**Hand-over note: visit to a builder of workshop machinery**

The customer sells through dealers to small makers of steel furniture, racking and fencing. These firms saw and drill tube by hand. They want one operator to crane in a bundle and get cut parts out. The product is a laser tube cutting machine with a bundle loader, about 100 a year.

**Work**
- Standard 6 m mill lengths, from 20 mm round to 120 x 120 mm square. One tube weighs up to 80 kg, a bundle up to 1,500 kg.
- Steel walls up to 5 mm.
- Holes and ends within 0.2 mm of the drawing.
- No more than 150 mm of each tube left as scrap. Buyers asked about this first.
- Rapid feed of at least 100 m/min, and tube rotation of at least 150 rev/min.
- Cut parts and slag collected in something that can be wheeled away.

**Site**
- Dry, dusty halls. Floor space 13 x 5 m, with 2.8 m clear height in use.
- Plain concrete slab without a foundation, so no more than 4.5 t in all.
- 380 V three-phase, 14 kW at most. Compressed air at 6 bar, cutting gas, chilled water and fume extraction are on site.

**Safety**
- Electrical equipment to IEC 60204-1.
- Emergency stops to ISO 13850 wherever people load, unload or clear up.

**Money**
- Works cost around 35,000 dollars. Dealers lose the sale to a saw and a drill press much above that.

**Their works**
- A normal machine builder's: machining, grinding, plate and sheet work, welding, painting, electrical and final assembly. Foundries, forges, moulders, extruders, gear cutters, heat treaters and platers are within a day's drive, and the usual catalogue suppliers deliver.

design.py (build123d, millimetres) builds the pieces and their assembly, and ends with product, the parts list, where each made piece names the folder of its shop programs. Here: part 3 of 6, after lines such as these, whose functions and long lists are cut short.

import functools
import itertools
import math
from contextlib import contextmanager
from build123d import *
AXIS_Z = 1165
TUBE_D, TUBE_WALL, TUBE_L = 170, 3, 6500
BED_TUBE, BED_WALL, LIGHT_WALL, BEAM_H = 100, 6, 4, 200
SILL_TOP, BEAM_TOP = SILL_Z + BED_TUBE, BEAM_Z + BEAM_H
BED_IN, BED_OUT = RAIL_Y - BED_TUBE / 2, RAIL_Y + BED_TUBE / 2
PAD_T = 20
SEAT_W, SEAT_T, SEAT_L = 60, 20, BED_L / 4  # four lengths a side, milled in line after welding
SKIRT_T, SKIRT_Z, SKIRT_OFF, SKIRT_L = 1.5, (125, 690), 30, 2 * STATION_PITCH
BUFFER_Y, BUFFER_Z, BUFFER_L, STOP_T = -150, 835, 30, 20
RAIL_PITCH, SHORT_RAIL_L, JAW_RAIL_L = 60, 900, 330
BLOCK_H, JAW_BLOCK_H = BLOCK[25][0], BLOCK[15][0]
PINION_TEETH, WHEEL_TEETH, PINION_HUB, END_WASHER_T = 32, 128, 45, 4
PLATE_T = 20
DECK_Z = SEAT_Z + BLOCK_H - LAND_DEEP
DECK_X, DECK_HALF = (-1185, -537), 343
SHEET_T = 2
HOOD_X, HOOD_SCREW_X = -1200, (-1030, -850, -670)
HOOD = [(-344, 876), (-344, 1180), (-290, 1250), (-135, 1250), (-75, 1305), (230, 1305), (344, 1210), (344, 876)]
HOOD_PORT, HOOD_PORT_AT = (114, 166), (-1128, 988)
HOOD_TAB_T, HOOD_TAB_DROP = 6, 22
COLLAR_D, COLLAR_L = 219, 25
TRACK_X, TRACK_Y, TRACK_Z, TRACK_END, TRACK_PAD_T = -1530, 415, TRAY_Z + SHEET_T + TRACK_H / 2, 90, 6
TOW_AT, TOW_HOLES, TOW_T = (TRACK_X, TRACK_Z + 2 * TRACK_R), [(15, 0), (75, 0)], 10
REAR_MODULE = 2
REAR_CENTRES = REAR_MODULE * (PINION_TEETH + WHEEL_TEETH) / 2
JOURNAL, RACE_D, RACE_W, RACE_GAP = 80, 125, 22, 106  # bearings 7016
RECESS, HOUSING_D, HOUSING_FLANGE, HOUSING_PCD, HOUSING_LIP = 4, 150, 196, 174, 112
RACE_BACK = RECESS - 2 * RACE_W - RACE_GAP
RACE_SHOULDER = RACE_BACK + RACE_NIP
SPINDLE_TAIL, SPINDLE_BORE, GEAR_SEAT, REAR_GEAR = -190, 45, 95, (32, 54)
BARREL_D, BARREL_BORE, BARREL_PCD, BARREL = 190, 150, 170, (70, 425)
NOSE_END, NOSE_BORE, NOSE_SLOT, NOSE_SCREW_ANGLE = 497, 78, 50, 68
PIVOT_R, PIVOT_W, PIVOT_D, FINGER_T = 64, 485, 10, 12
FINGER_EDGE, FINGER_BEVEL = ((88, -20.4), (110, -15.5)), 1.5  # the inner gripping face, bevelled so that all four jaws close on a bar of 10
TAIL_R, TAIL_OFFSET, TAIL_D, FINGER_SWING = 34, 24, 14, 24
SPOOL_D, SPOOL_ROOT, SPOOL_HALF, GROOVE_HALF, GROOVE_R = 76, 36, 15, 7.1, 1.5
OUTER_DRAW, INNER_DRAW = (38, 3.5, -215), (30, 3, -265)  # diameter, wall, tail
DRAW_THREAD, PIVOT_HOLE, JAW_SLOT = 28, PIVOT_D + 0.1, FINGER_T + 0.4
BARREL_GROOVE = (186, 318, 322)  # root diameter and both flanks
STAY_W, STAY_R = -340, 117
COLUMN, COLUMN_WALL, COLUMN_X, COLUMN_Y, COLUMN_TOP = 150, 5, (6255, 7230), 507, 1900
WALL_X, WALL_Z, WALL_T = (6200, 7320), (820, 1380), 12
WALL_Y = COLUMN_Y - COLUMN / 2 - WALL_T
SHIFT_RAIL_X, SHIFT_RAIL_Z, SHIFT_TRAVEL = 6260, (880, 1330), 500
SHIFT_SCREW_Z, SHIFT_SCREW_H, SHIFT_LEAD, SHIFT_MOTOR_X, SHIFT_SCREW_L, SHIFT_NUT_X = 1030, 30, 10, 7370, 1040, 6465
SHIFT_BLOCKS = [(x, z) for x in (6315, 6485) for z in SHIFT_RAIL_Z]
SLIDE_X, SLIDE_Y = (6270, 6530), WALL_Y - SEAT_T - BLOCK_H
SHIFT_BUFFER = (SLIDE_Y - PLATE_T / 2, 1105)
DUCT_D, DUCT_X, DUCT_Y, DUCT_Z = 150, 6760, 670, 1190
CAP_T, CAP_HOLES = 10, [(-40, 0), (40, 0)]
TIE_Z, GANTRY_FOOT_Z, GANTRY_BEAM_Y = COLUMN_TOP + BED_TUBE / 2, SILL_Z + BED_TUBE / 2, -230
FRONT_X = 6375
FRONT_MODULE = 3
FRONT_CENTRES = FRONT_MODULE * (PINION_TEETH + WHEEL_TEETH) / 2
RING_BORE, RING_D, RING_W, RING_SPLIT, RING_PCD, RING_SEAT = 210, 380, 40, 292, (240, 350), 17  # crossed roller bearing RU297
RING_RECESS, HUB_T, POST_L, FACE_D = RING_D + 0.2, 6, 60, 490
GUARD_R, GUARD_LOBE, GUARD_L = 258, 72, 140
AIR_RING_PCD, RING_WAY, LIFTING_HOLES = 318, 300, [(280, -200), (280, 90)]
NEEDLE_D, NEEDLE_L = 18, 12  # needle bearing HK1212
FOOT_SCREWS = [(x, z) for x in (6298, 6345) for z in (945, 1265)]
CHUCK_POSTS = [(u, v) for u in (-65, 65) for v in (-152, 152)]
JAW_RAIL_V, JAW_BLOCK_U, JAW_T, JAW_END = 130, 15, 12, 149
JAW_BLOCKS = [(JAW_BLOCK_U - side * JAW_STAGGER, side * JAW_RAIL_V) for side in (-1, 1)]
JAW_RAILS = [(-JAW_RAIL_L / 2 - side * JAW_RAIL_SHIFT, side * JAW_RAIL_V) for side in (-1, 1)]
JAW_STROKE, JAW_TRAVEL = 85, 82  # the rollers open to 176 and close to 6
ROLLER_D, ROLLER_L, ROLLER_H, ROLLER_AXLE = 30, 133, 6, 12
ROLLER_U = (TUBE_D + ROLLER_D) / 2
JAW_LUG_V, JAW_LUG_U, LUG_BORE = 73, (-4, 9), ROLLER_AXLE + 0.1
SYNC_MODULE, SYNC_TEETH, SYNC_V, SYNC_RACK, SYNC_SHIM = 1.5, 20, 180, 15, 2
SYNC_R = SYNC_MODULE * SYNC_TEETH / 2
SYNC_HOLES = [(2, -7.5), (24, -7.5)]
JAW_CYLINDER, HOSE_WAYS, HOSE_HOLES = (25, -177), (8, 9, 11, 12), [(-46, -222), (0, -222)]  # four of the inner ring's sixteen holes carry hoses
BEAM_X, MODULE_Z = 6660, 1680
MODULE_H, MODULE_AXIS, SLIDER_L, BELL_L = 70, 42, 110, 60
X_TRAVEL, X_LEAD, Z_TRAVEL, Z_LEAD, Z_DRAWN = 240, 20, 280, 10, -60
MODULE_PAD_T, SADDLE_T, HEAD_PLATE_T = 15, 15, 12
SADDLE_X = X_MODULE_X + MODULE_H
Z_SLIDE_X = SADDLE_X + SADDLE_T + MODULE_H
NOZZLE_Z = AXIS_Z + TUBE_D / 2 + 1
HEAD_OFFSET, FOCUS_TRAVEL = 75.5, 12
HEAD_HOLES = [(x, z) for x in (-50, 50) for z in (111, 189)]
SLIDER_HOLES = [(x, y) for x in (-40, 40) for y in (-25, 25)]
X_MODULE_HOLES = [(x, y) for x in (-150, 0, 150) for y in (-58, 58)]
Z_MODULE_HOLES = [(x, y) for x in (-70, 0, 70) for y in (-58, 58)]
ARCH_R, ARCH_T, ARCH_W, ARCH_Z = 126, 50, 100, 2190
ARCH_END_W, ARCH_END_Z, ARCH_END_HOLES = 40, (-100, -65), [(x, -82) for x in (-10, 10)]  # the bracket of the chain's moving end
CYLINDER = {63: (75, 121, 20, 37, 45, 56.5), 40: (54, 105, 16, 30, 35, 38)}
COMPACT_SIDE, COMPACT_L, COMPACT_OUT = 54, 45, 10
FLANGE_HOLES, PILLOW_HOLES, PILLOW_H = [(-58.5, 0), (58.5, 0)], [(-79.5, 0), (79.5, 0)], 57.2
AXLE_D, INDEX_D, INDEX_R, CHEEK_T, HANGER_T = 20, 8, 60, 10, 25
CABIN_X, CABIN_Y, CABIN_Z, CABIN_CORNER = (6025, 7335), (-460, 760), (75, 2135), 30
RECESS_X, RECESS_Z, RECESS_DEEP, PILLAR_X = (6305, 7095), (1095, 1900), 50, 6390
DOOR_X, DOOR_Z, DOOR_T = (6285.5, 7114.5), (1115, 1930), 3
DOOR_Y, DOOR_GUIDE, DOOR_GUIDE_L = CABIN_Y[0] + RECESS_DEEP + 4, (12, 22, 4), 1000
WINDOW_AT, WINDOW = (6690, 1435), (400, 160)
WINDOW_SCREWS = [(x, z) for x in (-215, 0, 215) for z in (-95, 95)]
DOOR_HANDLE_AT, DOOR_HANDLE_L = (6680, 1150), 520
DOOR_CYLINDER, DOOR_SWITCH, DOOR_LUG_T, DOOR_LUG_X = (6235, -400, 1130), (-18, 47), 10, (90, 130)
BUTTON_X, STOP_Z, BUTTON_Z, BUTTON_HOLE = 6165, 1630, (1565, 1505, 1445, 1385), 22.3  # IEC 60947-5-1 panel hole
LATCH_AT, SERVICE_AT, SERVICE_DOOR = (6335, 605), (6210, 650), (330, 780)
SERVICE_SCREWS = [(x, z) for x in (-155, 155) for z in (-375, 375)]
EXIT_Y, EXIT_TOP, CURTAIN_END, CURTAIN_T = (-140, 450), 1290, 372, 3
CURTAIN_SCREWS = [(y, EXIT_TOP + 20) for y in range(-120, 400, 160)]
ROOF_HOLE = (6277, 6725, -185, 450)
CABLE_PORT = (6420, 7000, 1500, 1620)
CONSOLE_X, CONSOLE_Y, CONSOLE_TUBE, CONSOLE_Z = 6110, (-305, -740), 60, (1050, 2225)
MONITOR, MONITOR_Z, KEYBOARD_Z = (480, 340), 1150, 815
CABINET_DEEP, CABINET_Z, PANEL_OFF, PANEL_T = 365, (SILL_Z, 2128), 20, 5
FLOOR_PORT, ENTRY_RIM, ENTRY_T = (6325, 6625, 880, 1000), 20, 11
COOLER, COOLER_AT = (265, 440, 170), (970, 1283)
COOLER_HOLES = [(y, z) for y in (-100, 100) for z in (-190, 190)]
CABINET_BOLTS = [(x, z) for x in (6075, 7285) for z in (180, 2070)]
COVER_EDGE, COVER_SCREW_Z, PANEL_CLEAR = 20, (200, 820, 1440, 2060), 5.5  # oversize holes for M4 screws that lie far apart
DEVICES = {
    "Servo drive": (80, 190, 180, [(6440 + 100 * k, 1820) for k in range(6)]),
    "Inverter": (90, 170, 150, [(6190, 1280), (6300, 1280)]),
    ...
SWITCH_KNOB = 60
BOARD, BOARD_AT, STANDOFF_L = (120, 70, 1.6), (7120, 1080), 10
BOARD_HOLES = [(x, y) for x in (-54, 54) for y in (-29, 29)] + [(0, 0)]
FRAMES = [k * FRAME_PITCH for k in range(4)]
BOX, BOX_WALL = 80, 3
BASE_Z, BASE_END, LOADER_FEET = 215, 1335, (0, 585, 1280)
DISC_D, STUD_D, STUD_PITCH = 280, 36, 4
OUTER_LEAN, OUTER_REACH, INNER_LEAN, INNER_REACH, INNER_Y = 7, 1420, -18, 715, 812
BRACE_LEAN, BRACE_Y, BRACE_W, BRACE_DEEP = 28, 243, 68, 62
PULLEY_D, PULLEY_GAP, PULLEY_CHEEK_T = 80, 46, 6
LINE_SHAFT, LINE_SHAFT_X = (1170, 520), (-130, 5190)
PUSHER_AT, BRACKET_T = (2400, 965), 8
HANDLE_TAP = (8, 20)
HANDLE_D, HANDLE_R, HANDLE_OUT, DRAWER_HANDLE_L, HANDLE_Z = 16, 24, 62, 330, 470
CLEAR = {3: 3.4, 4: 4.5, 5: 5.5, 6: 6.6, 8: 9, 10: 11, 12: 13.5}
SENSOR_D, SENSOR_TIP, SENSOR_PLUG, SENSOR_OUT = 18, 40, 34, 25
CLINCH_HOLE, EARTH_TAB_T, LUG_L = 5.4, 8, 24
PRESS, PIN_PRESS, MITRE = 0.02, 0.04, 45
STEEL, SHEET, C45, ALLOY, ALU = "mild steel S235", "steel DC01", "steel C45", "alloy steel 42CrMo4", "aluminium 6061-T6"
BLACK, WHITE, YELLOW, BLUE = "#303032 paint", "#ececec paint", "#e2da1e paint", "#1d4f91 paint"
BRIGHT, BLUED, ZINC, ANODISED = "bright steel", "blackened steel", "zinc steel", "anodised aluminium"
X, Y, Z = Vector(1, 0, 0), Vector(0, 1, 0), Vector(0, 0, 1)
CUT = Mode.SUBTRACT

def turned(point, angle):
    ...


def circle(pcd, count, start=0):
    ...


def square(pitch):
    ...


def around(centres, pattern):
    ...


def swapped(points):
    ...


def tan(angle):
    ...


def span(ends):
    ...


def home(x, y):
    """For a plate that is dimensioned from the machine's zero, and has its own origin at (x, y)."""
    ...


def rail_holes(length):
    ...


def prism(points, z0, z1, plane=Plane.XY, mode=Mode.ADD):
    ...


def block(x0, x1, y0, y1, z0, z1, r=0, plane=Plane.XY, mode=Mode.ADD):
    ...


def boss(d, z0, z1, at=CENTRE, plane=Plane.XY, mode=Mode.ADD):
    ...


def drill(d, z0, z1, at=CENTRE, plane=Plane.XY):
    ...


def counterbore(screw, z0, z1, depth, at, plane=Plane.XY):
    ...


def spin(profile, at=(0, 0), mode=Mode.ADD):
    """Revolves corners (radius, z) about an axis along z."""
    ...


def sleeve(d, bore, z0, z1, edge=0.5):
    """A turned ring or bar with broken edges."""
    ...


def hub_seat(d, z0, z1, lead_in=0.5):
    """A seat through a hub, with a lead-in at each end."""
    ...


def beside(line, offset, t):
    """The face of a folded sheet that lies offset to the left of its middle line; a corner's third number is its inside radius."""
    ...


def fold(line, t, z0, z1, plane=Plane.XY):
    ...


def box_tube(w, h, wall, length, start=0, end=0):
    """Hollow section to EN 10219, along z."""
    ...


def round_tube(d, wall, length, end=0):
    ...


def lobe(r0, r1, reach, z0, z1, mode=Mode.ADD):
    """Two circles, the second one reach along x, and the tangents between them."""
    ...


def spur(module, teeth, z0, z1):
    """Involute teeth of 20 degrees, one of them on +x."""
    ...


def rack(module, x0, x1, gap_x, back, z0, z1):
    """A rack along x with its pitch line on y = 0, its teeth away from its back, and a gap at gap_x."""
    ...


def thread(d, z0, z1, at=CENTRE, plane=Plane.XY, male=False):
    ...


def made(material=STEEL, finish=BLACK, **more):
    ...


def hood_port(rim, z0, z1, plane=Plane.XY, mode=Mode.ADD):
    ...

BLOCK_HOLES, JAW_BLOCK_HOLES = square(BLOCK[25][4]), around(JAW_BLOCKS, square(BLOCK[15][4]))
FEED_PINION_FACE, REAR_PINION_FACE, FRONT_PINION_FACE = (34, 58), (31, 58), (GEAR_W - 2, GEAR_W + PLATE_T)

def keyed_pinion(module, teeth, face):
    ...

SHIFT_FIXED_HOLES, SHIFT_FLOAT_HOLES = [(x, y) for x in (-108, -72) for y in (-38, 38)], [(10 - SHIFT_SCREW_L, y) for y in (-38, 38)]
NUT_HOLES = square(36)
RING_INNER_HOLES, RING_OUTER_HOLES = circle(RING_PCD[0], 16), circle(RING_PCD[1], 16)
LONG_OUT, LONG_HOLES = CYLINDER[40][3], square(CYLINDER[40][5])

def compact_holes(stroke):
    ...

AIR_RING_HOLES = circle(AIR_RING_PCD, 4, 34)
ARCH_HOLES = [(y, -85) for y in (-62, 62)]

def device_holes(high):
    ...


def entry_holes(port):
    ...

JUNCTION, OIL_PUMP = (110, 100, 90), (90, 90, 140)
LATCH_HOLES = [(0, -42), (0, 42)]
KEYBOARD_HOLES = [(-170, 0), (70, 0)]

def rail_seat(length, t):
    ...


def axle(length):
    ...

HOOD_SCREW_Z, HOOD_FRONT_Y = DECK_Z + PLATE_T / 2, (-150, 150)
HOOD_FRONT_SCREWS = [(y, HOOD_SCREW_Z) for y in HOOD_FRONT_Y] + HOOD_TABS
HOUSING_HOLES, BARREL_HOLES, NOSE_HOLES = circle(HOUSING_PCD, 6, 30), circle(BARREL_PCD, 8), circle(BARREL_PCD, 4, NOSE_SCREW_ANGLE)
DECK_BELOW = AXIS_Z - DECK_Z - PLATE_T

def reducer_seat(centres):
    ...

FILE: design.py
@made()
def make_spindle_upright():
    with BuildPart() as upright:
        prism([(-235, -DECK_BELOW), (130, -DECK_BELOW), (130, 40, 30), (60, 115, 30), (-60, 115, 30), (-110, 70, 20), (-235, 70, 30)], 0, PLATE_T)
        drill(HOUSING_LIP, 0, PLATE_T)
        drill(HOUSING_FLANGE, 0, RECESS)
        drill(8, 0, PLATE_T, HOUSING_HOLES)
        reducer_seat(REAR_CENTRES)
    return upright.part


def gusset(long, high, t):
    prism([(8, 0), (long, 0), (long, 10), (10, high), (0, high), (0, 8)], -t / 2, t / 2)


@made()
def make_upright_gusset():
    with BuildPart() as rib:
        gusset(200, 160, 10)
    return rib.part


@made()
def make_stop_lug():
    with BuildPart() as lug:
        prism([(-30, 0), (-30, -65, 8), (70, -65, 8), (70, 0)], 0, PLATE_T)
    return lug.part


@made()
def make_union_stay():
    with BuildPart() as stay:
        prism([(-30, STAY_R - DECK_BELOW), (30, STAY_R - DECK_BELOW), (15, 14, 6), (-15, 14, 6)], 0, 10)
        drill(8, 0, 10)
    return stay.part


JUNCTION_Y = 420


@made()
def make_junction_arm():
    with BuildPart() as arm:
        prism([(-20, -115), (25, -115), (25, -70), (55, -70), (55, 70, 8), (-55, 70, 8), (-55, -70), (-20, -70)], -8, 0)
        drill(5, -8, 0, device_holes(JUNCTION[1]))
    return arm.part


@made()
def make_tow_arm():  # draws the energy chain, and passes under the junction arm and the hood
    (x, z), low = TOW_AT, DECK_Z - 55
    with BuildPart() as arm:
        prism([(-1000, DECK_Z), (-1125, DECK_Z), (-1125, DECK_Z - 12, 8), (-1210, DECK_Z - 12, 20), (x + TRACK_END, z + 25, 10), (x - 5, z + 25, 10), (x - 5, z - 25, 10), (-1260, low, 30), (-1000, low, 10)], 0, TOW_T, home(x, z))
        drill(CLEAR[6], 0, TOW_T, TOW_HOLES)
    return arm.part


@made(SHEET)
def make_carriage_hood():
    with BuildPart() as hood:
        fold(HOOD, SHEET_T, 0, DECK_X[1] - HOOD_X, home(0, AXIS_Z))
        drill(CLEAR[6], -400, 400, [(HOOD_SCREW_Z - AXIS_Z, x - HOOD_X) for x in HOOD_SCREW_X], Plane.YZ)
        hood_port(0, 0, 400, Plane((0, HOOD_PORT_AT[1] - AXIS_Z, HOOD_PORT_AT[0] - HOOD_X), Z, X), CUT)  # cable way
    return hood.part


@made(SHEET)
def make_hood_back():
    with BuildPart() as plate:
        prism(beside(HOOD, -SHEET_T / 2, SHEET_T), 0, SHEET_T, home(0, AXIS_Z))
        drill(60, 0, SHEET_T)  # fume hose
    return plate.part


@made(SHEET)
def make_hood_front():
    with BuildPart() as plate:
        prism(beside(HOOD, SHEET_T / 2, SHEET_T), 0, SHEET_T, home(0, AXIS_Z))
        drill(BARREL_D + 6, 0, SHEET_T)
        drill(CLEAR[6], 0, SHEET_T, HOOD_FRONT_SCREWS, home(0, AXIS_Z))
    return plate.part


@made()
def make_hood_tab():  # holds the top of the hood's front
    with BuildPart() as tab:
        prism([(-15, -12, 6), (15, -12, 6), (15, HOOD_TAB_DROP), (-15, HOOD_TAB_DROP)], -HOOD_TAB_T, 0)
        drill(6, -HOOD_TAB_T, 0)
    return tab.part


@made()
def make_hood_collar():
    with BuildPart() as collar:
        round_tube(COLLAR_D, BED_WALL, COLLAR_L)
    return collar.part


# ---------------------------------------------------------------- Rear chuck

@made(C45, BLUED)
def make_spindle_housing():
    r, seat, flange, back = HOUSING_D / 2, RACE_D / 2 + 0.01, HOUSING_FLANGE / 2 - 0.03, RACE_BACK - 10
    with BuildPart() as housing:
        spin([(HOUSING_LIP / 2, back), (r - 1, back), (r, back + 1), (r, RECESS - 16), (flange, RECESS - 16), (flange, RECESS - 0.5), (flange - 0.5, RECESS),
              (seat + 1, RECESS), (seat, RECESS - 1), (seat, RACE_SHOULDER), (HOUSING_LIP / 2, RACE_SHOULDER)])
        drill(CLEAR[8], RECESS - 16, RECESS, HOUSING_HOLES)
    return housing.part

@made(C45, BLUED)
def make_outer_spacer():
    with BuildPart() as spacer:
        sleeve(RACE_D - 0.3, HOUSING_LIP, 0, RACE_GAP)
    return spacer.part


@made(C45, BLUED)
def make_inner_spacer():
    with BuildPart() as spacer:
        sleeve(GEAR_SEAT, JOURNAL + 0.3, 0, RACE_GAP)
    return spacer.part


@made(ALLOY, BRIGHT)
def make_chuck_spindle():
    r, seat, pilot = JOURNAL / 2, GEAR_SEAT / 2 - 0.02, BARREL_BORE / 2 - 0.03
    with BuildPart() as spindle:
        spin([(SPINDLE_BORE / 2, SPINDLE_TAIL), (r - 1.5, SPINDLE_TAIL), (r, SPINDLE_TAIL + 1.5), (r, RACE_BACK), (r + 0.01, RACE_BACK + 1), (r + 0.01, RECESS), (seat - 0.5, RECESS), (seat, RECESS + 0.5),
              (seat, REAR_GEAR[1]), (BARREL_D / 2, REAR_GEAR[1]), (BARREL_D / 2, BARREL[0]), (pilot, BARREL[0]), (pilot, BARREL[0] + 5), (pilot - 1, BARREL[0] + 6), (SPINDLE_BORE / 2, BARREL[0] + 6)])
        drill(CLEAR[8], REAR_GEAR[1], BARREL[0], BARREL_HOLES)
    return spindle.part


@made(ALLOY, BLUED)
def make_spindle_gear():
    with BuildPart() as gear:
        spur(REAR_MODULE, WHEEL_TEETH, *REAR_GEAR)
        hub_seat(GEAR_SEAT, *REAR_GEAR)
        drill(CLEAR[8], *REAR_GEAR, BARREL_HOLES)
    return gear.part


@made(ALLOY, BLUED)
def make_rear_pinion():
    with BuildPart() as pinion:
        keyed_pinion(REAR_MODULE, PINION_TEETH, REAR_PINION_FACE)
    return pinion.part


@made(ALU, ANODISED)
def make_chuck_barrel():
    root, w0, w1 = BARREL_GROOVE
    with BuildPart() as barrel:
        sleeve(BARREL_D, BARREL_BORE, *BARREL, 1)
        spin([(root / 2, w0), (BARREL_D / 2, w0), (BARREL_D / 2, w1), (root / 2, w1)], mode=CUT)
        drill(8, BARREL[0], BARREL[0] + 24, BARREL_HOLES)
        drill(8, BARREL[1] - 24, BARREL[1], NOSE_HOLES)
    return barrel.part


@made("aluminium 7075-T6", ANODISED)
def make_chuck_nose():
    r, pilot, back, half = BARREL_D / 2, BARREL_BORE / 2 - 0.03, BARREL[1] - 6, JAW_SLOT / 2
    with BuildPart() as nose:
        spin([(70, back), (pilot - 1, back), (pilot, back + 1), (pilot, BARREL[1]), (r, BARREL[1]), (r, NOSE_END - 4), (r - 4, NOSE_END), (NOSE_BORE / 2, NOSE_END), (NOSE_BORE / 2, back + 20), (70, back + 20)])
        counterbore(8, BARREL[1], NOSE_END, 9, NOSE_HOLES)
        for k in range(4):
            side = Plane(Rot(0, 0, 90 * k))
            block(0, r, -half, half, NOSE_END - NOSE_SLOT, NOSE_END, plane=side, mode=CUT)
            across = Plane(side.location * Location(Plane.XZ))
            drill(PIVOT_D - PIN_PRESS, -40, 26, [(PIVOT_R, PIVOT_W)], across)
            drill(16, -r, -40, [(PIVOT_R, PIVOT_W)], across)
            with Locations(across.location * Pos(PIVOT_R, PIVOT_W, -40)):
                Cone(8, 4, 4 / tan(59), align=(Align.CENTER, Align.CENTER, Align.MIN), mode=CUT)  # the drill's point leads the pin in
    return nose.part


def tail(side):
    """Where a lever jaw's round tail lies from its pivot, with the jaw spread."""
    return turned((side * TAIL_OFFSET, -TAIL_R), FINGER_SWING / 2)


def lever_jaw(jaw, side):
    grip, half = TUBE_D / 2 - TUBE_WALL - PIVOT_R - 0.22, FINGER_T / 2
    serration = [(110 - 3 * k, grip - 2 * (k % 2)) for k in range(11)]
    heel = [(-5.8, -TAIL_R), (3.5, -TAIL_R), (3.5, 8, 8), (-TAIL_OFFSET, 8), (-TAIL_OFFSET, -14), (-10.5, -14, 4), (-5.8, -25, 10)]  # from the tail
    prism([(0, 14), (0, -14), (58, -1, 20), *FINGER_EDGE, *serration, (72, 14)], -half, half)
    prism([(*turned((side * (TAIL_OFFSET + u), v), FINGER_SWING / 2), *r) for u, v, *r in heel], -half, half)
    boss(28, -half, half)
    boss(TAIL_D, -half, half, [tail(side)])
    buried = lambda edge: sum(jaw.part.is_inside(edge.center() + Vector(*spot)) for spot in circle(0.2, 24, 1))
    fillet([edge for edge in jaw.edges().filter_by(Axis.Z) if buried(edge) > 13], 0.6)  # inside corners, against quench cracks
    drill(PIVOT_HOLE, -half, half)
    root, tip = map(Vector, FINGER_EDGE)
    for flank in (-1, 1):
        prism([(flank * (half - FINGER_BEVEL - 1), 1), (flank * half, 1), (flank * half, -FINGER_BEVEL)], -5, (tip - root).length + 5, Plane(root, Z, tip - root), CUT)


@made(ALLOY, BLUED)
def make_rear_jaw_outer():
    with BuildPart() as jaw:
        lever_jaw(jaw, -1)
    return jaw.part


@made(ALLOY, BLUED)
def make_rear_jaw_inner():
    with BuildPart() as jaw:
        lever_jaw(jaw, 1)
    return jaw.part


SPOOL_RIM = [(SPOOL_D / 2, -SPOOL_HALF), (SPOOL_D / 2, -GROOVE_HALF), (SPOOL_ROOT / 2, -GROOVE_HALF, GROOVE_R), (SPOOL_ROOT / 2, GROOVE_HALF, GROOVE_R), (SPOOL_D / 2, GROOVE_HALF), (SPOOL_D / 2, SPOOL_HALF)]
SPOOL_W = [PIVOT_W + tail(side)[0] for side in (-1, 1)]


@made(ALLOY, BLUED)
def make_outer_spool():
    socket, bore = OUTER_DRAW[0] / 2 + 0.05, INNER_DRAW[0] / 2 + 0.15
    with BuildPart() as spool:
        spin([*SPOOL_RIM, (bore, SPOOL_HALF), (bore, -SPOOL_HALF - 2), (socket, -SPOOL_HALF - 2), (socket, -32), (24, -32), (24, -SPOOL_HALF)])
    return spool.part


@made(ALLOY, BLUED)
def make_inner_spool():
    socket = INNER_DRAW[0] / 2 + 0.05
    with BuildPart() as spool:
        spin([*SPOOL_RIM, (socket, SPOOL_HALF), (socket, -SPOOL_HALF)])
    return spool.part


@made(finish=BLUED, threads=thread(OUTER_DRAW[0], 0, DRAW_THREAD, male=True))
def make_outer_draw_tube():
    with BuildPart() as tube:
        round_tube(*OUTER_DRAW[:2], SPOOL_W[0] - SPOOL_HALF - 2 - OUTER_DRAW[2])
    return tube.part


@made(finish=BLUED, threads=thread(INNER_DRAW[0], 0, DRAW_THREAD, male=True))
def make_inner_draw_tube():
    with BuildPart() as tube:
        round_tube(*INNER_DRAW[:2], SPOOL_W[1] + SPOOL_HALF - INNER_DRAW[2])
    return tube.part


# ---------------------------------------------------------------- Gantry

COLUMN_FRONT, GANTRY_FACE = COLUMN_Y - COLUMN / 2, COLUMN_X[0] + COLUMN / 2
CAPPED_X, CAPPED_Y = (CABIN_X[0] + SHEET_T + CAP_T, CABIN_X[1] - SHEET_T - CAP_T), CABIN_Y[0] + SHEET_T + CAP_T


@made()
def make_gantry_foot():
    with BuildPart() as beam:
        box_tube(COLUMN, BED_TUBE, COLUMN_WALL, CABIN_Y[1] - 10 - CAPPED_Y)
    return beam.part


@made()
def make_gantry_sill():
    with BuildPart() as beam:
        box_tube(COLUMN, BED_TUBE, COLUMN_WALL, CAPPED_X[1] - GANTRY_FACE)
    return beam.part


@made()
def make_gantry_column():
    with BuildPart() as column:
        box_tube(COLUMN, COLUMN, COLUMN_WALL, COLUMN_TOP - SILL_TOP)
    return column.part


@made()
def make_gantry_tie():
    with BuildPart() as beam:
        box_tube(COLUMN, BED_TUBE, COLUMN_WALL, span(CAPPED_X))
    return beam.part


@made()
def make_gantry_beam():
    with BuildPart() as beam:
        box_tube(COLUMN, COLUMN, COLUMN_WALL, COLUMN_FRONT - GANTRY_BEAM_Y)
    return beam.part


@made()
def make_gantry_cap():
    with BuildPart() as cap:
        block(-COLUMN / 2, COLUMN / 2, -BED_TUBE / 2, BED_TUBE / 2, 0, CAP_T, 2 * COLUMN_WALL)
        drill(8, 0, CAP_T, CAP_HOLES)
    return cap.part


@made()
def make_module_pad():
    with BuildPart() as pad:
        block(-200, 200, -70, 70, 0, MODULE_PAD_T)
        drill(6, 0, MODULE_PAD_T, X_MODULE_HOLES)
    return pad.part


@made()
def make_gantry_wall():
    at = home(DUCT_X, DUCT_Z)
    with BuildPart() as wall:
        block(*WALL_X, *WALL_Z, 0, WALL_T, 10, at)
        for z, half in ((-50, 35), (-25, 55), (0, 62), (25, 55), (50, 35)):  # extraction grille
            block(-half, half, z - 6, z + 6, 0, WALL_T, 6, mode=CUT)
        drill(6, 0, WALL_T, around([(SHIFT_MOTOR_X, SHIFT_SCREW_Z)], SHIFT_FIXED_HOLES + SHIFT_FLOAT_HOLES), at)
    return wall.part


@made()
def make_shift_rail_seat():
    with BuildPart() as seat:
        rail_seat(SHORT_RAIL_L, SEAT_T)
    return seat.part


@made()
def make_shift_stop():
    wall = WALL_Y - SHIFT_BUFFER[0]
    with BuildPart() as stop:
        prism([(-22, -25, 8), (wall, -40), (wall, 40), (-22, 25, 8)], 0, STOP_T)
        drill(8, 0, STOP_T)
    return stop.part


DUCT_MOUTH = CABIN_X[0] + 2 * SHEET_T


@made()
def make_duct_stub():
    with BuildPart() as duct:
        round_tube(DUCT_D, LIGHT_WALL, DUCT_Y - COLUMN_FRONT, MITRE)
    return duct.part


@made()
def make_duct_run():
    with BuildPart() as duct:
        round_tube(DUCT_D, LIGHT_WALL, DUCT_X - DUCT_MOUTH, MITRE)
    return duct.part


@made(SHEET)
def make_splash_plate():
    with BuildPart() as plate:
        block(SHEET_T, COLUMN_X[1] - GANTRY_FACE, 0, WALL_Z[0] - SILL_TOP, 0, SHEET_T, 2)
    return plate.part


@made(SHEET)
def make_bed_end_plate():
    with BuildPart() as plate:
        block(-BED_OUT, COLUMN_FRONT, 0, BEAM_TOP - SILL_TOP, 0, SHEET_T, 2)
    return plate.part


# ---------------------------------------------------------------- Front chuck

SLIDE_T, SLIDE_SUNK = 19, 6  # ground flat and parallel from the plate
FOOT_SOLE = SLIDE_T - PLATE_T
SHIFT_SCREWS = around(SHIFT_BLOCKS, BLOCK_HOLES) + around([(SHIFT_NUT_X, SHIFT_SCREW_Z)], NUT_HOLES)
CHUCK_FOOT_Z, SLIDE_TOOLING = (-250, 130), [(x, z) for x in (-50, 130) for z in (-190, 60)]
CHUCK_RAIL_HOLES = around(JAW_RAILS, rail_holes(JAW_RAIL_L))
JAW_LUG_HOLES = [(u, v) for u in JAW_LUG_U for v in (-JAW_LUG_V, JAW_LUG_V)]
SYNC_LINES = (SYNC_V - SYNC_R, -SYNC_V - SYNC_R)
SYNC_FACE = (JAW_BLOCK_H - SYNC_SHIM - SYNC_RACK, JAW_BLOCK_H - SYNC_SHIM)
TAB_U = JAW_CYLINDER[0] + COMPACT_OUT + JAW_TRAVEL - ROLLER_U


@made()
def make_shift_slide():
    at = home(FRONT_X, AXIS_Z)
    with BuildPart() as slide:
        block(*SLIDE_X, SHIFT_RAIL_Z[0] - 35, SHIFT_RAIL_Z[1] + 35, 0, SLIDE_T, 10, at)
        counterbore(6, 0, SLIDE_T, SLIDE_SUNK, SHIFT_SCREWS, at)
        drill(12, 0, SLIDE_T, FOOT_SCREWS, at)
        drill(CLEAR[8], 0, SLIDE_T, SLIDE_TOOLING)
    return slide.part


@made()
def make_chuck_plate():
    with BuildPart() as plate:
        lobe(GUARD_R + 10, GUARD_LOBE + 10, -FRONT_CENTRES, 0, PLATE_T)
        block(0, SLIDE_Y - 2 * PLATE_T, *CHUCK_FOOT_Z, 0, PLATE_T)
        drill(RING_WAY, 0, PLATE_T)
        drill(RING_RECESS, RING_SEAT, PLATE_T)
        drill(12, 0, PLATE_T, RING_OUTER_HOLES)
        drill(6, 0, PLATE_T, AIR_RING_HOLES)
        drill(CLEAR[10], 0, PLATE_T, LIFTING_HOLES)
        reducer_seat(FRONT_CENTRES)
    return plate.part


@made()
def make_chuck_foot():
    with BuildPart() as foot:
        block(-100, PLATE_T, *CHUCK_FOOT_Z, FOOT_SOLE, PLATE_T)
        drill(CLEAR[12], FOOT_SOLE, PLATE_T, FOOT_SCREWS, home(FRONT_X, AXIS_Z))
    return foot.part


@made()
def make_chuck_gusset():
    with BuildPart() as rib:
        gusset(95, 130, 10)
    return rib.part


@made(SHEET)
def make_chuck_guard():
    with BuildPart() as guard:
        lobe(GUARD_R, GUARD_LOBE, -FRONT_CENTRES, 0, GUARD_L)
        lobe(GUARD_R - SHEET_T, GUARD_LOBE - SHEET_T, -FRONT_CENTRES, 0, GUARD_L, CUT)
        block(0, GUARD_R, -0.5, 0.5, 0, GUARD_L, mode=CUT)  # seam
    return guard.part


@made(C45, BLUED)
def make_gear_hub():
    pilot = RING_BORE / 2 - 0.03
    with BuildPart() as hub:
        spin([(95, -8), (pilot - 1, -8), (pilot, -7), (pilot, 0), (138, 0), (138, HUB_T), (pilot, HUB_T), (pilot, HUB_T + 7), (pilot - 1, HUB_T + 8), (95, HUB_T + 8)])
        drill(CLEAR[12], 0, HUB_T, RING_INNER_HOLES)
    return hub.part


@made(C45, BLUED)
def make_ring_gear():
    with BuildPart() as gear:
        spur(FRONT_MODULE, WHEEL_TEETH, 0, PLATE_T)
        drill(RING_BORE, 0, PLATE_T)
        drill(CLEAR[12], 0, PLATE_T, RING_INNER_HOLES)
        drill(10, 0, PLATE_T, CHUCK_POSTS)
    return gear.part


@made(ALLOY, BLUED)
def make_front_pinion():
    with BuildPart() as pinion:
        keyed_pinion(FRONT_MODULE, PINION_TEETH, FRONT_PINION_FACE)
    return pinion.part


@made(C45, BLUED)
def make_chuck_post():
    with BuildPart() as post:
        sleeve(24, CLEAR[10], 0, POST_L)
    return post.part


@made(ALU, ANODISED)
def make_face_plate():
    both = lambda points: points + swapped(points)  # one pair of jaws lies on each side
    with BuildPart() as plate:
        boss(FACE_D, 0, PLATE_T)
        block(-118, 118, -118, 118, 0, PLATE_T, 35, mode=CUT)
        drill(4, 0, PLATE_T, both(CHUCK_RAIL_HOLES))
        drill(6, 0, PLATE_T, both(around([JAW_CYLINDER], compact_holes(JAW_STROKE))))
        drill(8, 0, PLATE_T, both([(0, SYNC_V)]))
        drill(CLEAR[8], 0, PLATE_T, HOSE_HOLES)
        counterbore(10, 0, PLATE_T, 11, CHUCK_POSTS)
    return plate.part


def jaw_slide(rack_line):
    """A wing over each block and an arm to the rack; the notch takes the other jaw's inner wing as the pair closes."""
    outer, inner, wing, notch, clear = JAW_BLOCKS[0][0] + 20, JAW_BLOCKS[1][0] - 20, JAW_RAIL_V - 21, 13, 4
    prism([(notch, -JAW_END), (outer, -JAW_END), (outer, -wing, 6), (35, -85, 6), (35, -50), (48, -20, 8), (48, 20, 8), (35, 50), (35, JAW_END),
           (inner, JAW_END, 4), (inner, wing, 4), (-10, wing, 6), (-10, clear - wing, 4), (notch, clear - wing, 6)], 0, JAW_T)
    if rack_line > 0:
        block(-10, 35, JAW_END, rack_line, 0, JAW_T)
    else:
        tip = rack_line - SYNC_RACK
        prism([(notch, -JAW_END), (notch, -JAW_END - clear), (-10, -JAW_END - clear), (-10, tip), (35, tip), (35, 35 - outer - JAW_END), (outer, -JAW_END)], 0, JAW_T)
    drill(CLEAR[4], 0, JAW_T, JAW_BLOCK_HOLES)
    drill(CLEAR[5], 0, JAW_T, JAW_LUG_HOLES + around([(0, rack_line)], SYNC_HOLES))
    drill(20, 0, JAW_T, [(20, 0)])


@made(finish="nickel")
def make_driven_jaw():
    with BuildPart() as jaw:
        jaw_slide(SYNC_LINES[0])
    return jaw.part


@made(finish="nickel")
def make_following_jaw():
    with BuildPart() as jaw:
        jaw_slide(SYNC_LINES[1])
    return jaw.part


@made(finish="nickel")
def make_rod_tab():
    with BuildPart() as tab:
        edge = -JAW_END - JAW_CYLINDER[1]
        prism([(edge, -13), (edge, 13), (-15, 13, 6), (-15, -13, 6)], 0, JAW_T)
        drill(CLEAR[8], 0, JAW_T)
    return tab.part


@made(finish="nickel")
def make_roller_lug():
    high = JAW_BLOCK_H - ROLLER_H
    with BuildPart() as lug:
        block(-10, 15, -11, high, -6, 6)
        drill(LUG_BORE, -6, 6)
        drill(6, 0, 15, plane=Plane.YZ)
        drill(5, -high, 13 - high, [(u, 0) for u in JAW_LUG_U], Plane.XZ)
    return lug.part


@made("hardened shaft steel", "ground steel")
def make_roller_axle():
    with BuildPart() as pin:
        boss(ROLLER_AXLE, -JAW_LUG_V - 6, JAW_LUG_V + 6)
    return pin.part


@made("bearing steel 100Cr6", "ground steel")
def make_jaw_roller():
    with BuildPart() as roller:
        sleeve(ROLLER_D, 14, -ROLLER_L / 2, ROLLER_L / 2, 1)
        r = (NEEDLE_D - PRESS) / 2
        for side in (-1, 1):
            mouth, floor = side * ROLLER_L / 2, side * (ROLLER_L / 2 - NEEDLE_L)
            spin([(0, mouth), (r + 0.5, mouth), (r, mouth - side * 0.5), (r, floor), (r - 3, floor - side * 3), (0, floor - side * 3)], mode=CUT)  # seat of a needle bearing
    return roller.part


@made(C45, BLUED)
def make_centring_rack():
    with BuildPart() as bar:
        rack(SYNC_MODULE, -ROLLER_U - 5 * math.pi * SYNC_MODULE, 35, -ROLLER_U, SYNC_MODULE - SYNC_RACK, 0, SYNC_RACK)
        drill(5, 0, SYNC_RACK, SYNC_HOLES)
    return bar.part


@made(SHEET, ZINC)
def make_rack_shim():
    with BuildPart() as shim:
        block(-9, 35, -13, -2, 0, SYNC_SHIM, 2)
        drill(CLEAR[5], 0, SYNC_SHIM, SYNC_HOLES)
    return shim.part


@made("phosphor bronze", "bronze")
def make_centring_pinion():
    with BuildPart() as pinion:
        spur(SYNC_MODULE, SYNC_TEETH, *SYNC_FACE)
        boss(20, 0.1, SYNC_FACE[0])
        hub_seat(10, 0.1, SYNC_FACE[1])
    return pinion.part


# ---------------------------------------------------------------- Head carrier

MAST_HOLES, MAST_T = [(-40, 125), (40, 125)], 6
SLIDER_UP = MODULE_Z + Z_DRAWN - NOZZLE_Z
EDGE_HOLES = (-35, 0, 35)
HEAD_PLATE_HOLES = [(Z_SLIDE_X + PLATE_T / 2 - BEAM_X, SLIDER_UP + z) for z in EDGE_HOLES]
ARCH_X = SADDLE_X - MAST_T + ARCH_R
ARCH_END_X = ARCH_X + ARCH_R + ARCH_T / 2
NECK_AT = (ARCH_END_X - BEAM_X, ARCH_Z - NOZZLE_Z)
NECK_HOLES = around([NECK_AT], ARCH_END_HOLES)


@made(ALU, ANODISED)
def make_head_saddle():
    with BuildPart() as saddle:
        block(-70, 70, -85, 145, 0, SADDLE_T, 6)
        counterbore(6, 0, SADDLE_T, 7, SLIDER_HOLES)
        drill(6, 0, SADDLE_T, swapped(Z_MODULE_HOLES) + MAST_HOLES)
    return saddle.part


@made()
def make_chain_mast():
    high = ARCH_Z - MODULE_Z
    with BuildPart() as mast:
        block(-75, 75, 100, high - 65, 0, MAST_T, 6)
        block(-45, 45, 165, high - 115, 0, MAST_T, 20, mode=CUT)
        drill(CLEAR[6], 0, MAST_T, MAST_HOLES)
        drill(6, 0, MAST_T, around([(0, high)], ARCH_HOLES))
    return mast.part


@made(ALU, ANODISED)
def make_head_slide():
    with BuildPart() as slide:
        block(-50, HEAD_OFFSET, -SLIDER_L / 2, SLIDER_L / 2, 0, PLATE_T)
        drill(CLEAR[6], 0, PLATE_T, swapped(SLIDER_HOLES))
        drill(6, HEAD_OFFSET - 20, HEAD_OFFSET, [(z, PLATE_T / 2) for z in EDGE_HOLES], Plane.YZ)
    return slide.part


@made(ALU, ANODISED)
def make_head_plate():
    left, low, high = Z_SLIDE_X - BEAM_X + 1, SLIDER_UP - SLIDER_L / 2, SLIDER_UP + SLIDER_L / 2
    near, far, crown = NECK_AT[0] - ARCH_END_W / 2, NECK_AT[0] + ARCH_END_W / 2, NECK_AT[1] + ARCH_END_Z[1]  # the neck carries the energy chain's moving end
    with BuildPart() as plate:
        prism([(left, low), (-60, low, 20), (-60, 95, 6), (60, 95, 6), (60, 330, 20), (far, high, 20), (far, crown, 6), (near, crown, 6), (near, high, 20), (left, high)], 0, HEAD_PLATE_T)
        drill(CLEAR[6], 0, HEAD_PLATE_T, HEAD_PLATE_HOLES + NECK_HOLES)
        drill(6, 0, HEAD_PLATE_T, HEAD_HOLES)
    return plate.part


# ---------------------------------------------------------------- Cabin: its sheets have their origin on the floor, under the left front corner

ROOF_T = 3
EAVES = CABIN_Z[1] - ROOF_T
CABIN_PLAN = home(CABIN_X[0], CABIN_Y[0])
CABIN_FACE, CABIN_SIDE = Plane((-CABIN_X[0], SHEET_T, 0), X, -Y), Plane((0, -CABIN_Y[0], 0), Y, X)
CONSOLE_HOLES, ROOF_PAD_T, ROOF_RAIL_Y = circle(110, 4, 45), 12, (ROOF_HOLE[2] - 35, ROOF_HOLE[3] + 35)


@made(SHEET)
def make_cabin_front():
    right = CABIN_SIDE.offset(span(CABIN_X) - SHEET_T)
    with BuildPart() as panel:
        fold([(0, 1), (span(CABIN_X) - 1, 1, CABIN_CORNER), (span(CABIN_X) - 1, span(CABIN_Y) - SHEET_T)], SHEET_T, CABIN_Z[0], EAVES)
        block(PILLAR_X, CABIN_X[1], CABIN_Y[0], 450, 0, RECESS_Z[0], plane=CABIN_PLAN, mode=CUT)
        block(*RECESS_X, *RECESS_Z, 0, SHEET_T, plane=CABIN_FACE, mode=CUT)
        block(*EXIT_Y, 0, EXIT_TOP, 0, SHEET_T, 10, right, CUT)  # the parts' way out
        drill(CLEAR[4], 0, SHEET_T, CURTAIN_SCREWS, right)
        block(SERVICE_AT[0] - 140, SERVICE_AT[0] + 140, SERVICE_AT[1] - 360, SERVICE_AT[1] + 360, 0, SHEET_T, 10, CABIN_FACE, CUT)
        drill(CLINCH_HOLE, 0, SHEET_T, around([SERVICE_AT], SERVICE_SCREWS), CABIN_FACE)
        drill(BUTTON_HOLE, 0, SHEET_T, [(BUTTON_X, z) for z in (STOP_Z, *BUTTON_Z)], CABIN_FACE)
        drill(CLEAR[8], 0, SHEET_T, around([(COLUMN_X[0], GANTRY_FOOT_Z)], CAP_HOLES), CABIN_FACE)
        drill(CLEAR[8], 0, SHEET_T, around([(COLUMN_Y, GANTRY_FOOT_Z), (COLUMN_Y, TIE_Z)], CAP_HOLES), right)
    return panel.part


@made("rubber CR", "#303032 rubber")
def make_exit_curtain():
    at = home(0, EXIT_TOP)
    with BuildPart() as curtain:
        block(EXIT_Y[0] - 10, CURTAIN_END, RECESS_Z[0], EXIT_TOP + 35, 0, CURTAIN_T, plane=at)
        for y in range(-100, 150, 50):  # slits
            block(y - 0.5, y + 0.5, RECESS_Z[0], EXIT_TOP, 0, CURTAIN_T, plane=at, mode=CUT)
        drill(CLEAR[4], 0, CURTAIN_T, CURTAIN_SCREWS, at)
    return curtain.part


@made()
def make_curtain_bar():
    with BuildPart() as bar:
        block(EXIT_Y[0] - 10, CURTAIN_END, 5, 35, 0, 5, 3)
        drill(4, 0, 5, CURTAIN_SCREWS, home(0, EXIT_TOP))
    return bar.part


@made(SHEET)
def make_cabin_left_wall():
    with BuildPart() as panel:
        block(CABIN_Y[0] + SHEET_T, CABIN_Y[1] - SHEET_T, CABIN_Z[0], EAVES, 0, SHEET_T, plane=CABIN_SIDE)
        prism([(-368, 0), (500, 0), (500, 820, 10), (368, 820, 10), (368, 1350, 20), (-368, 1350, 20)], 0, SHEET_T, CABIN_SIDE, CUT)  # bed, cables and hood
        drill(DUCT_D - 8, 0, SHEET_T, [(DUCT_Y, DUCT_Z)], CABIN_SIDE)
        drill(CLEAR[8], 0, SHEET_T, around([(COLUMN_Y, TIE_Z)], CAP_HOLES), CABIN_SIDE)
    return panel.part


@made(SHEET)
def make_cabin_back():
    with BuildPart() as panel:
        block(*CABIN_X, CABIN_Z[0], EAVES, 0, SHEET_T, plane=CABIN_FACE)
        block(*CABLE_PORT, 0, SHEET_T, 20, CABIN_FACE, CUT)
        drill(CLINCH_HOLE, 0, SHEET_T, CABINET_BOLTS, CABIN_FACE)
    return panel.part


@made(SHEET)
def make_cabin_roof():
    with BuildPart() as roof:
        prism([(0, 0), (span(CABIN_X), 0, CABIN_CORNER + SHEET_T), (span(CABIN_X), span(CABIN_Y)), (0, span(CABIN_Y))], 0, ROOF_T)
        block(*ROOF_HOLE, 0, ROOF_T, 10, CABIN_PLAN, CUT)
        block(DOOR_X[0] - 6, DOOR_X[1] + 6, DOOR_Y - 9, DOOR_Y + 9, 0, ROOF_T, 3, CABIN_PLAN, CUT)
        drill(CLEAR[8], 0, ROOF_T, around([(CONSOLE_X, CONSOLE_Y[0])], CONSOLE_HOLES), CABIN_PLAN)
        drill(44, 0, ROOF_T, [(CONSOLE_X, CONSOLE_Y[0])], CABIN_PLAN)
        drill(9, 0, ROOF_T, around([(7010, 450)], square(50)), CABIN_PLAN)
    return roof.part


@made()
def make_roof_pad():  # takes the console's moment to the walls
    with BuildPart() as pad:
        block(CABIN_X[0] + SHEET_T, CONSOLE_X + 90, CABIN_Y[0] + SHEET_T, ROOF_RAIL_Y[0] - 15, -ROOF_PAD_T, 0, 5, home(CONSOLE_X, CONSOLE_Y[0]))
        drill(44, -ROOF_PAD_T, 0)
        drill(8, -ROOF_PAD_T, 0, CONSOLE_HOLES)
    return pad.part


@made()
def make_roof_rail():
    with BuildPart() as rail:
        box_tube(30, 30, SHEET_T, span(CABIN_X) - 2 * SHEET_T)
    return rail.part


@made(SHEET)
def make_pillar_side():
    with BuildPart() as strip:
        block(0, 118, 0, RECESS_Z[0] - CABIN_Z[0], 0, SHEET_T)
    return strip.part


@made(SHEET)
def make_door_jamb():
    with BuildPart() as strip:
        block(0, RECESS_DEEP - 1, 0, DOOR_GUIDE_L, 0, SHEET_T)
    return strip.part


@made(SHEET)
def make_door_head():
    with BuildPart() as strip:
        block(0, span(RECESS_X), 0, RECESS_DEEP - 2, 0, SHEET_T)
    return strip.part


@made()
def make_door_guide():
    wide, high, wall = DOOR_GUIDE
    with BuildPart() as guide:
        block(-wide / 2, wide / 2, 0, high, 0, DOOR_GUIDE_L)
        block(wall - wide / 2, wide / 2 - wall, wall, high, 0, DOOR_GUIDE_L, mode=CUT)
    return guide.part


DOOR_LUG_HOLES = [(DOOR_CYLINDER[0] + x, DOOR_CYLINDER[2] + LONG_OUT + DOOR_LUG_T / 2) for x in DOOR_LUG_X]


def handle_holes(length):
    return [(-length / 2, 0), (length / 2, 0)]


@made(SHEET)
def make_cabin_door():
    at = home(*WINDOW_AT)
    with BuildPart() as door:
        block(*DOOR_X, *DOOR_Z, 0, DOOR_T, 3, at)
        block(-WINDOW[0] / 2, WINDOW[0] / 2, -WINDOW[1] / 2, WINDOW[1] / 2, 0, DOOR_T, 6, mode=CUT)
        drill(3, 0, DOOR_T, WINDOW_SCREWS)
        drill(CLEAR[5], 0, DOOR_T, DOOR_LUG_HOLES, at)
        drill(CLEAR[8], 0, DOOR_T, around([DOOR_HANDLE_AT], handle_holes(DOOR_HANDLE_L)), at)
    return door.part


@made("acrylic", "#3f9a48 clear")
def make_laser_window():
    with BuildPart() as pane:
        block(-230, 230, -110, 110, 0, 5, 6)
        drill(6.5, 0, 5, WINDOW_SCREWS)
    return pane.part


@made(SHEET)
def make_window_frame():
    with BuildPart() as frame:
        block(-230, 230, -110, 110, 0, SHEET_T, 6)
        block(-WINDOW[0] / 2, WINDOW[0] / 2, -WINDOW[1] / 2, WINDOW[1] / 2, 0, SHEET_T, 6, mode=CUT)
        drill(3.8, 0, SHEET_T, WINDOW_SCREWS)
    return frame.part


def handle_path(length):
    return [(-length / 2, 0, 0), (-length / 2, 0, HANDLE_OUT), (length / 2, 0, HANDLE_OUT), (length / 2, 0, 0)]


def bent_bar(points, radius, d, wall=0):
    with BuildLine(mode=Mode.PRIVATE) as path:
        FilletPolyline(*points, radius=radius)
    with BuildSketch(Plane(points[0], z_dir=Vector(points[1]) - Vector(points[0])), mode=Mode.PRIVATE) as section:
        Circle(d / 2)
        if wall:
            Circle(d / 2 - wall, mode=CUT)
    sweep(section.sketch, path.wire())


@made()
def make_door_handle():
    with BuildPart() as handle:
        bent_bar(handle_path(DOOR_HANDLE_L), HANDLE_R, HANDLE_D)
        drill(HANDLE_TAP[0], 0, HANDLE_TAP[1], handle_holes(DOOR_HANDLE_L))
    return handle.part


@made()
def make_door_lug():
    door = DOOR_Y + DOOR_T / 2 - DOOR_CYLINDER[1]
    with BuildPart() as lug:
        prism([(-15, -14, 6), (30, -14, 6), (30, 4, 4), (80, 4, 4), (80, door), (140, door), (140, 30, 6), (-15, 30, 6)], 0, DOOR_LUG_T)
        drill(CLEAR[8], 0, DOOR_LUG_T)
        drill(5, -door - 14, -door, [(x, DOOR_LUG_T / 2) for x in DOOR_LUG_X], Plane.XZ)
    return lug.part

def nose_plate(corners):
    """A bracket for the front face of a 40 mm cylinder."""
    prism(corners, 0, BRACKET_T)
    drill(CYLINDER[40][4] + 0.5, 0, BRACKET_T)
    drill(CLEAR[6], 0, BRACKET_T, LONG_HOLES)


@made()
def make_cylinder_bracket():
    wall = DOOR_CYLINDER[1] - CABIN_Y[0] - SHEET_T
    with BuildPart() as bracket:
        nose_plate([(wall, -28), (wall, 28), (-3, 28, 4), (-3, 62, 5), (-34, 62, 5), (-34, -28, 5)])
        drill(SENSOR_D, 0, BRACKET_T, [DOOR_SWITCH])
    return bracket.part


@made(SHEET)
def make_service_door():
    with BuildPart() as door:
        block(-SERVICE_DOOR[0] / 2, SERVICE_DOOR[0] / 2, -SERVICE_DOOR[1] / 2, SERVICE_DOOR[1] / 2, 0, SHEET_T, 4)
        drill(CLEAR[4], 0, SHEET_T, SERVICE_SCREWS)
        drill(CLEAR[4], 0, SHEET_T, around([LATCH_AT], LATCH_HOLES), home(*SERVICE_AT))
    return door.part


# ---------------------------------------------------------------- Console

CONSOLE_BASE_T, NECK_T = 10, 5
KEYBOARD_OUT, MOUSE_X = 165, 160


@made(finish=WHITE)
def make_console_base():
    with BuildPart() as base:
        boss(135, 0, CONSOLE_BASE_T)
        drill(44, 0, CONSOLE_BASE_T)
        drill(CLEAR[8], 0, CONSOLE_BASE_T, CONSOLE_HOLES)
    return base.part


@made(finish=WHITE)
def make_console_post():
    with BuildPart() as post:
        box_tube(CONSOLE_TUBE, CONSOLE_TUBE, BOX_WALL, CONSOLE_Z[1] - CABIN_Z[1] - CONSOLE_BASE_T, end=MITRE)
    return post.part


@made(finish=WHITE)
def make_console_arm():
    with BuildPart() as arm:
        box_tube(CONSOLE_TUBE, CONSOLE_TUBE, BOX_WALL, -span(CONSOLE_Y), -MITRE, MITRE)
    return arm.part


@made(finish=WHITE)
def make_console_drop():
    with BuildPart() as drop:
        box_tube(CONSOLE_TUBE, CONSOLE_TUBE, BOX_WALL, span(CONSOLE_Z), end=-MITRE)
    return drop.part


@made(finish=WHITE)
def make_keyboard_tray():
    screen = MONITOR_Z - KEYBOARD_Z
    with BuildPart() as tray:
        fold([(-NECK_T / 2, screen + 75), (-NECK_T / 2, -NECK_T / 2), (-60, -NECK_T / 2)], NECK_T, -78, 78, Plane.YZ)
        block(-225, 205, -255, -25, -NECK_T, 0, 12)
        block(-10, 10, 50, 120, 0, NECK_T, 10, Plane.XZ, CUT)
        drill(CLEAR[4], 0, NECK_T, around([(0, screen)], square(100)), Plane.XZ)  # VESA 100
        drill(CLEAR[4], -NECK_T, 0, around([(0, -KEYBOARD_OUT)], KEYBOARD_HOLES))
    return tray.part


# ---------------------------------------------------------------- Cabinet: the origin is on the floor, under its left front corner

CABINET_W, CABINET_FLOOR_T = span(CABIN_X), 5
CABINET_WALLS = (CABINET_Z[0] + CABINET_FLOOR_T, CABINET_Z[1] - SHEET_T)
MULLION_HOLES = [(-20, -14), (20, -14)]
COVER_HOLES = [(x, z) for x in (COVER_EDGE, CABINET_W / 2 - COVER_EDGE) for z in COVER_SCREW_Z]
PANEL_X, PANEL_Y, PANEL_Z = (6100, 7260), CABIN_Y[1] + SHEET_T + PANEL_OFF + PANEL_T, (280, 1980)


@made(SHEET, WHITE)
def make_cabinet_shell():
    right, rear = CABINET_W - 1, CABINET_DEEP - 1
    side = Plane((CABINET_W - SHEET_T, COOLER_AT[0] - CABIN_Y[1], COOLER_AT[1]), Y, X)
    with BuildPart() as shell:
        fold([(35, rear), (1, rear), (1, 1), (right, 1), (right, rear), (CABINET_W - 35, rear)], SHEET_T, *CABINET_WALLS)
        block(*CABLE_PORT, 0, SHEET_T, 20, CABIN_FACE, CUT)
        drill(PANEL_CLEAR, 0, SHEET_T, CABINET_BOLTS, CABIN_FACE)
        drill(CLINCH_HOLE, -CABINET_DEEP, SHEET_T - CABINET_DEEP, [(x, z) for x in (COVER_EDGE, CABINET_W - COVER_EDGE) for z in COVER_SCREW_Z], Plane.XZ)
        block(-80, 80, -160, 160, 0, SHEET_T, 10, side, CUT)
        drill(CLEAR[6], 0, SHEET_T, COOLER_HOLES, side)
    return shell.part


@made(finish=WHITE)
def make_cabinet_floor():
    at = home(CABIN_X[0], CABIN_Y[1])
    with BuildPart() as floor:
        block(0, CABINET_W, 0, CABINET_DEEP, 0, CABINET_FLOOR_T, 2 * SHEET_T)
        block(*FLOOR_PORT, 0, CABINET_FLOOR_T, 20, at, CUT)  # mains, air, gas and water come in here
        drill(5, 0, CABINET_FLOOR_T, entry_holes(FLOOR_PORT), at)
        drill(CLEAR[6], 0, CABINET_FLOOR_T, around([(CABINET_W / 2, CABINET_DEEP)], MULLION_HOLES))
    return floor.part


@made(SHEET, WHITE)
def make_cabinet_top():
    with BuildPart() as lid:
        block(0, CABINET_W, 0, CABINET_DEEP, 0, SHEET_T, 2 * SHEET_T)
        drill(CLEAR[6], 0, SHEET_T, around([(CABINET_W / 2, CABINET_DEEP)], MULLION_HOLES))
    return lid.part


@made(finish=WHITE)
def make_mullion_end():
    with BuildPart() as plate:
        block(-39, 39, -25, -SHEET_T, 0, BRACKET_T, 3)
        drill(6, 0, BRACKET_T, MULLION_HOLES)
    return plate.part


@made(SHEET, WHITE)
def make_cabinet_mullion():
    with BuildPart() as mullion:
        fold([(-40, -25), (-40, -1), (40, -1), (40, -25)], SHEET_T, *CABINET_WALLS)
        drill(CLINCH_HOLE, 0, SHEET_T, [(x, z) for x in (-COVER_EDGE, COVER_EDGE) for z in COVER_SCREW_Z], Plane.XZ)
    return mullion.part


def cover_sheet():
    block(3, CABINET_W / 2 - 3, CABINET_WALLS[0] + 2, CABINET_WALLS[1] - 2, 0, SKIRT_T, 4)
    drill(PANEL_CLEAR, 0, SKIRT_T, COVER_HOLES)


@made(SHEET, WHITE)
def make_cabinet_cover():
    with BuildPart() as cover:
        cover_sheet()
    return cover.part


@made(SHEET, WHITE)
def make_switch_cover():
    with BuildPart() as cover:
        cover_sheet()
        drill(SWITCH_KNOB + 4, 0, SKIRT_T, around([(-CABIN_X[0], 0)], DEVICES["Main breaker"][3]))
    return cover.part


@made(finish=WHITE)
def make_panel_rail():
    with BuildPart() as rail:
        box_tube(PANEL_OFF, 40, SHEET_T, span(PANEL_X))
    return rail.part


@made(finish=WHITE)
def make_mounting_panel():
    at = home(PANEL_X[0], PANEL_Z[0])
    with BuildPart() as panel:
        block(*PANEL_X, *PANEL_Z, 0, PANEL_T, 4, at)
        block(*CABLE_PORT, 0, PANEL_T, 20, at, CUT)
        drill(5, 0, PANEL_T, [hole for _, high, _, places in DEVICES.values() for hole in around(places, device_holes(high))], at)
        drill(5, 0, PANEL_T, entry_holes(CABLE_PORT), at)
        drill(3, 0, PANEL_T, around([BOARD_AT], BOARD_HOLES), at)
    return panel.part


@made("FR4", "green")
def make_distribution_board():
    with BuildPart() as board:
        block(-BOARD[0] / 2, BOARD[0] / 2, -BOARD[1] / 2, BOARD[1] / 2, 0, BOARD[2])
        drill(3.2, 0, BOARD[2], BOARD_HOLES)
    return board.part


# ---------------------------------------------------------------- Loader frames

BRACE_APEX = BRACE_LEAN - OUTER_LEAN
BRACE_L = (BRACE_Y * math.cos(math.radians(OUTER_LEAN)) - BOX / 2) / math.sin(math.radians(BRACE_APEX))
PEDESTAL_TOP = LINE_SHAFT[1] - PILLOW_H - PAD_T


@made(threads=thread(STUD_D, 0, PAD_T))
def make_foot_disc():
    with BuildPart() as disc:
        boss(DISC_D, 0, PAD_T)
        drill(STUD_D, 0, PAD_T)
    return disc.part


@made(threads=thread(STUD_D, 0, PAD_T))
def make_loader_foot_pad():
    with BuildPart() as pad:
        block(-BOX / 2, BOX / 2, -BOX / 2, BOX, 0, PAD_T, 5)
        drill(STUD_D, 0, PAD_T)
    return pad.part


@made()
def make_frame_base():
    with BuildPart() as base:
        box_tube(BOX, BOX, BOX_WALL, BASE_END + BOX / 2)
    return base.part


@made()
def make_long_rail():
    with BuildPart() as rail:
        box_tube(BOX, BOX, BOX_WALL, FRAMES[-1] + BOX)
    return rail.part


@made()
def make_rail_stub():
    with BuildPart() as stub:
        box_tube(BOX, BOX, BOX_WALL, BOX)
    return stub.part


@made()
def make_outer_post():
    with BuildPart() as post:
        box_tube(BOX, BOX, BOX_WALL, OUTER_REACH - PULLEY_GAP, -OUTER_LEAN)
    return post.part


@made()
def make_inner_post():
    with BuildPart() as post:
        box_tube(BOX, BOX, BOX_WALL, INNER_REACH - PULLEY_GAP, -INNER_LEAN)
    return post.part


@made()
def make_post_brace():  # a folded channel, since the saw can't cut so flat a mitre
    side, web = (BRACE_W - BOX_WALL) / 2, 3 * BOX_WALL
    low, high = (lambda y: y * tan(BRACE_LEAN)), (lambda y: BRACE_L - y / tan(BRACE_APEX))
    with BuildPart() as brace:
        fold([(-side, -BRACE_DEEP), (-side, -BOX_WALL / 2), (side, -BOX_WALL / 2), (side, -BRACE_DEEP)], BOX_WALL, 0, BRACE_L)
        prism([(1, low(web)), (1, high(web)), (-web, high(web)), (-BRACE_DEEP, high(BRACE_DEEP)), (-BRACE_DEEP, low(BRACE_DEEP)), (-web, low(web))], -BOX, BOX, Plane.YZ, Mode.INTERSECT)
    return brace.part


@made()
def make_pulley_cheek():
    with BuildPart() as cheek:
        prism([(-28, -125), (28, -125), (45, -40, 20), (45, 40, 35), (-40, 40, 35), (-40, -40, 20)], 0, PULLEY_CHEEK_T)
        drill(CLEAR[10], 0, PULLEY_CHEEK_T)
    return cheek.part


@made(C45, BLUED)
def make_pulley_axle():
    with BuildPart() as pin:
        axle(BOX)
    return pin.part


@made("acetal (POM)", "black plastic")
def make_strap_pulley():
    with BuildPart() as pulley:
        sleeve(PULLEY_D, AXLE_D, 0.5 - BOX / 2, BOX / 2 - 0.5, 1)
    return pulley.part
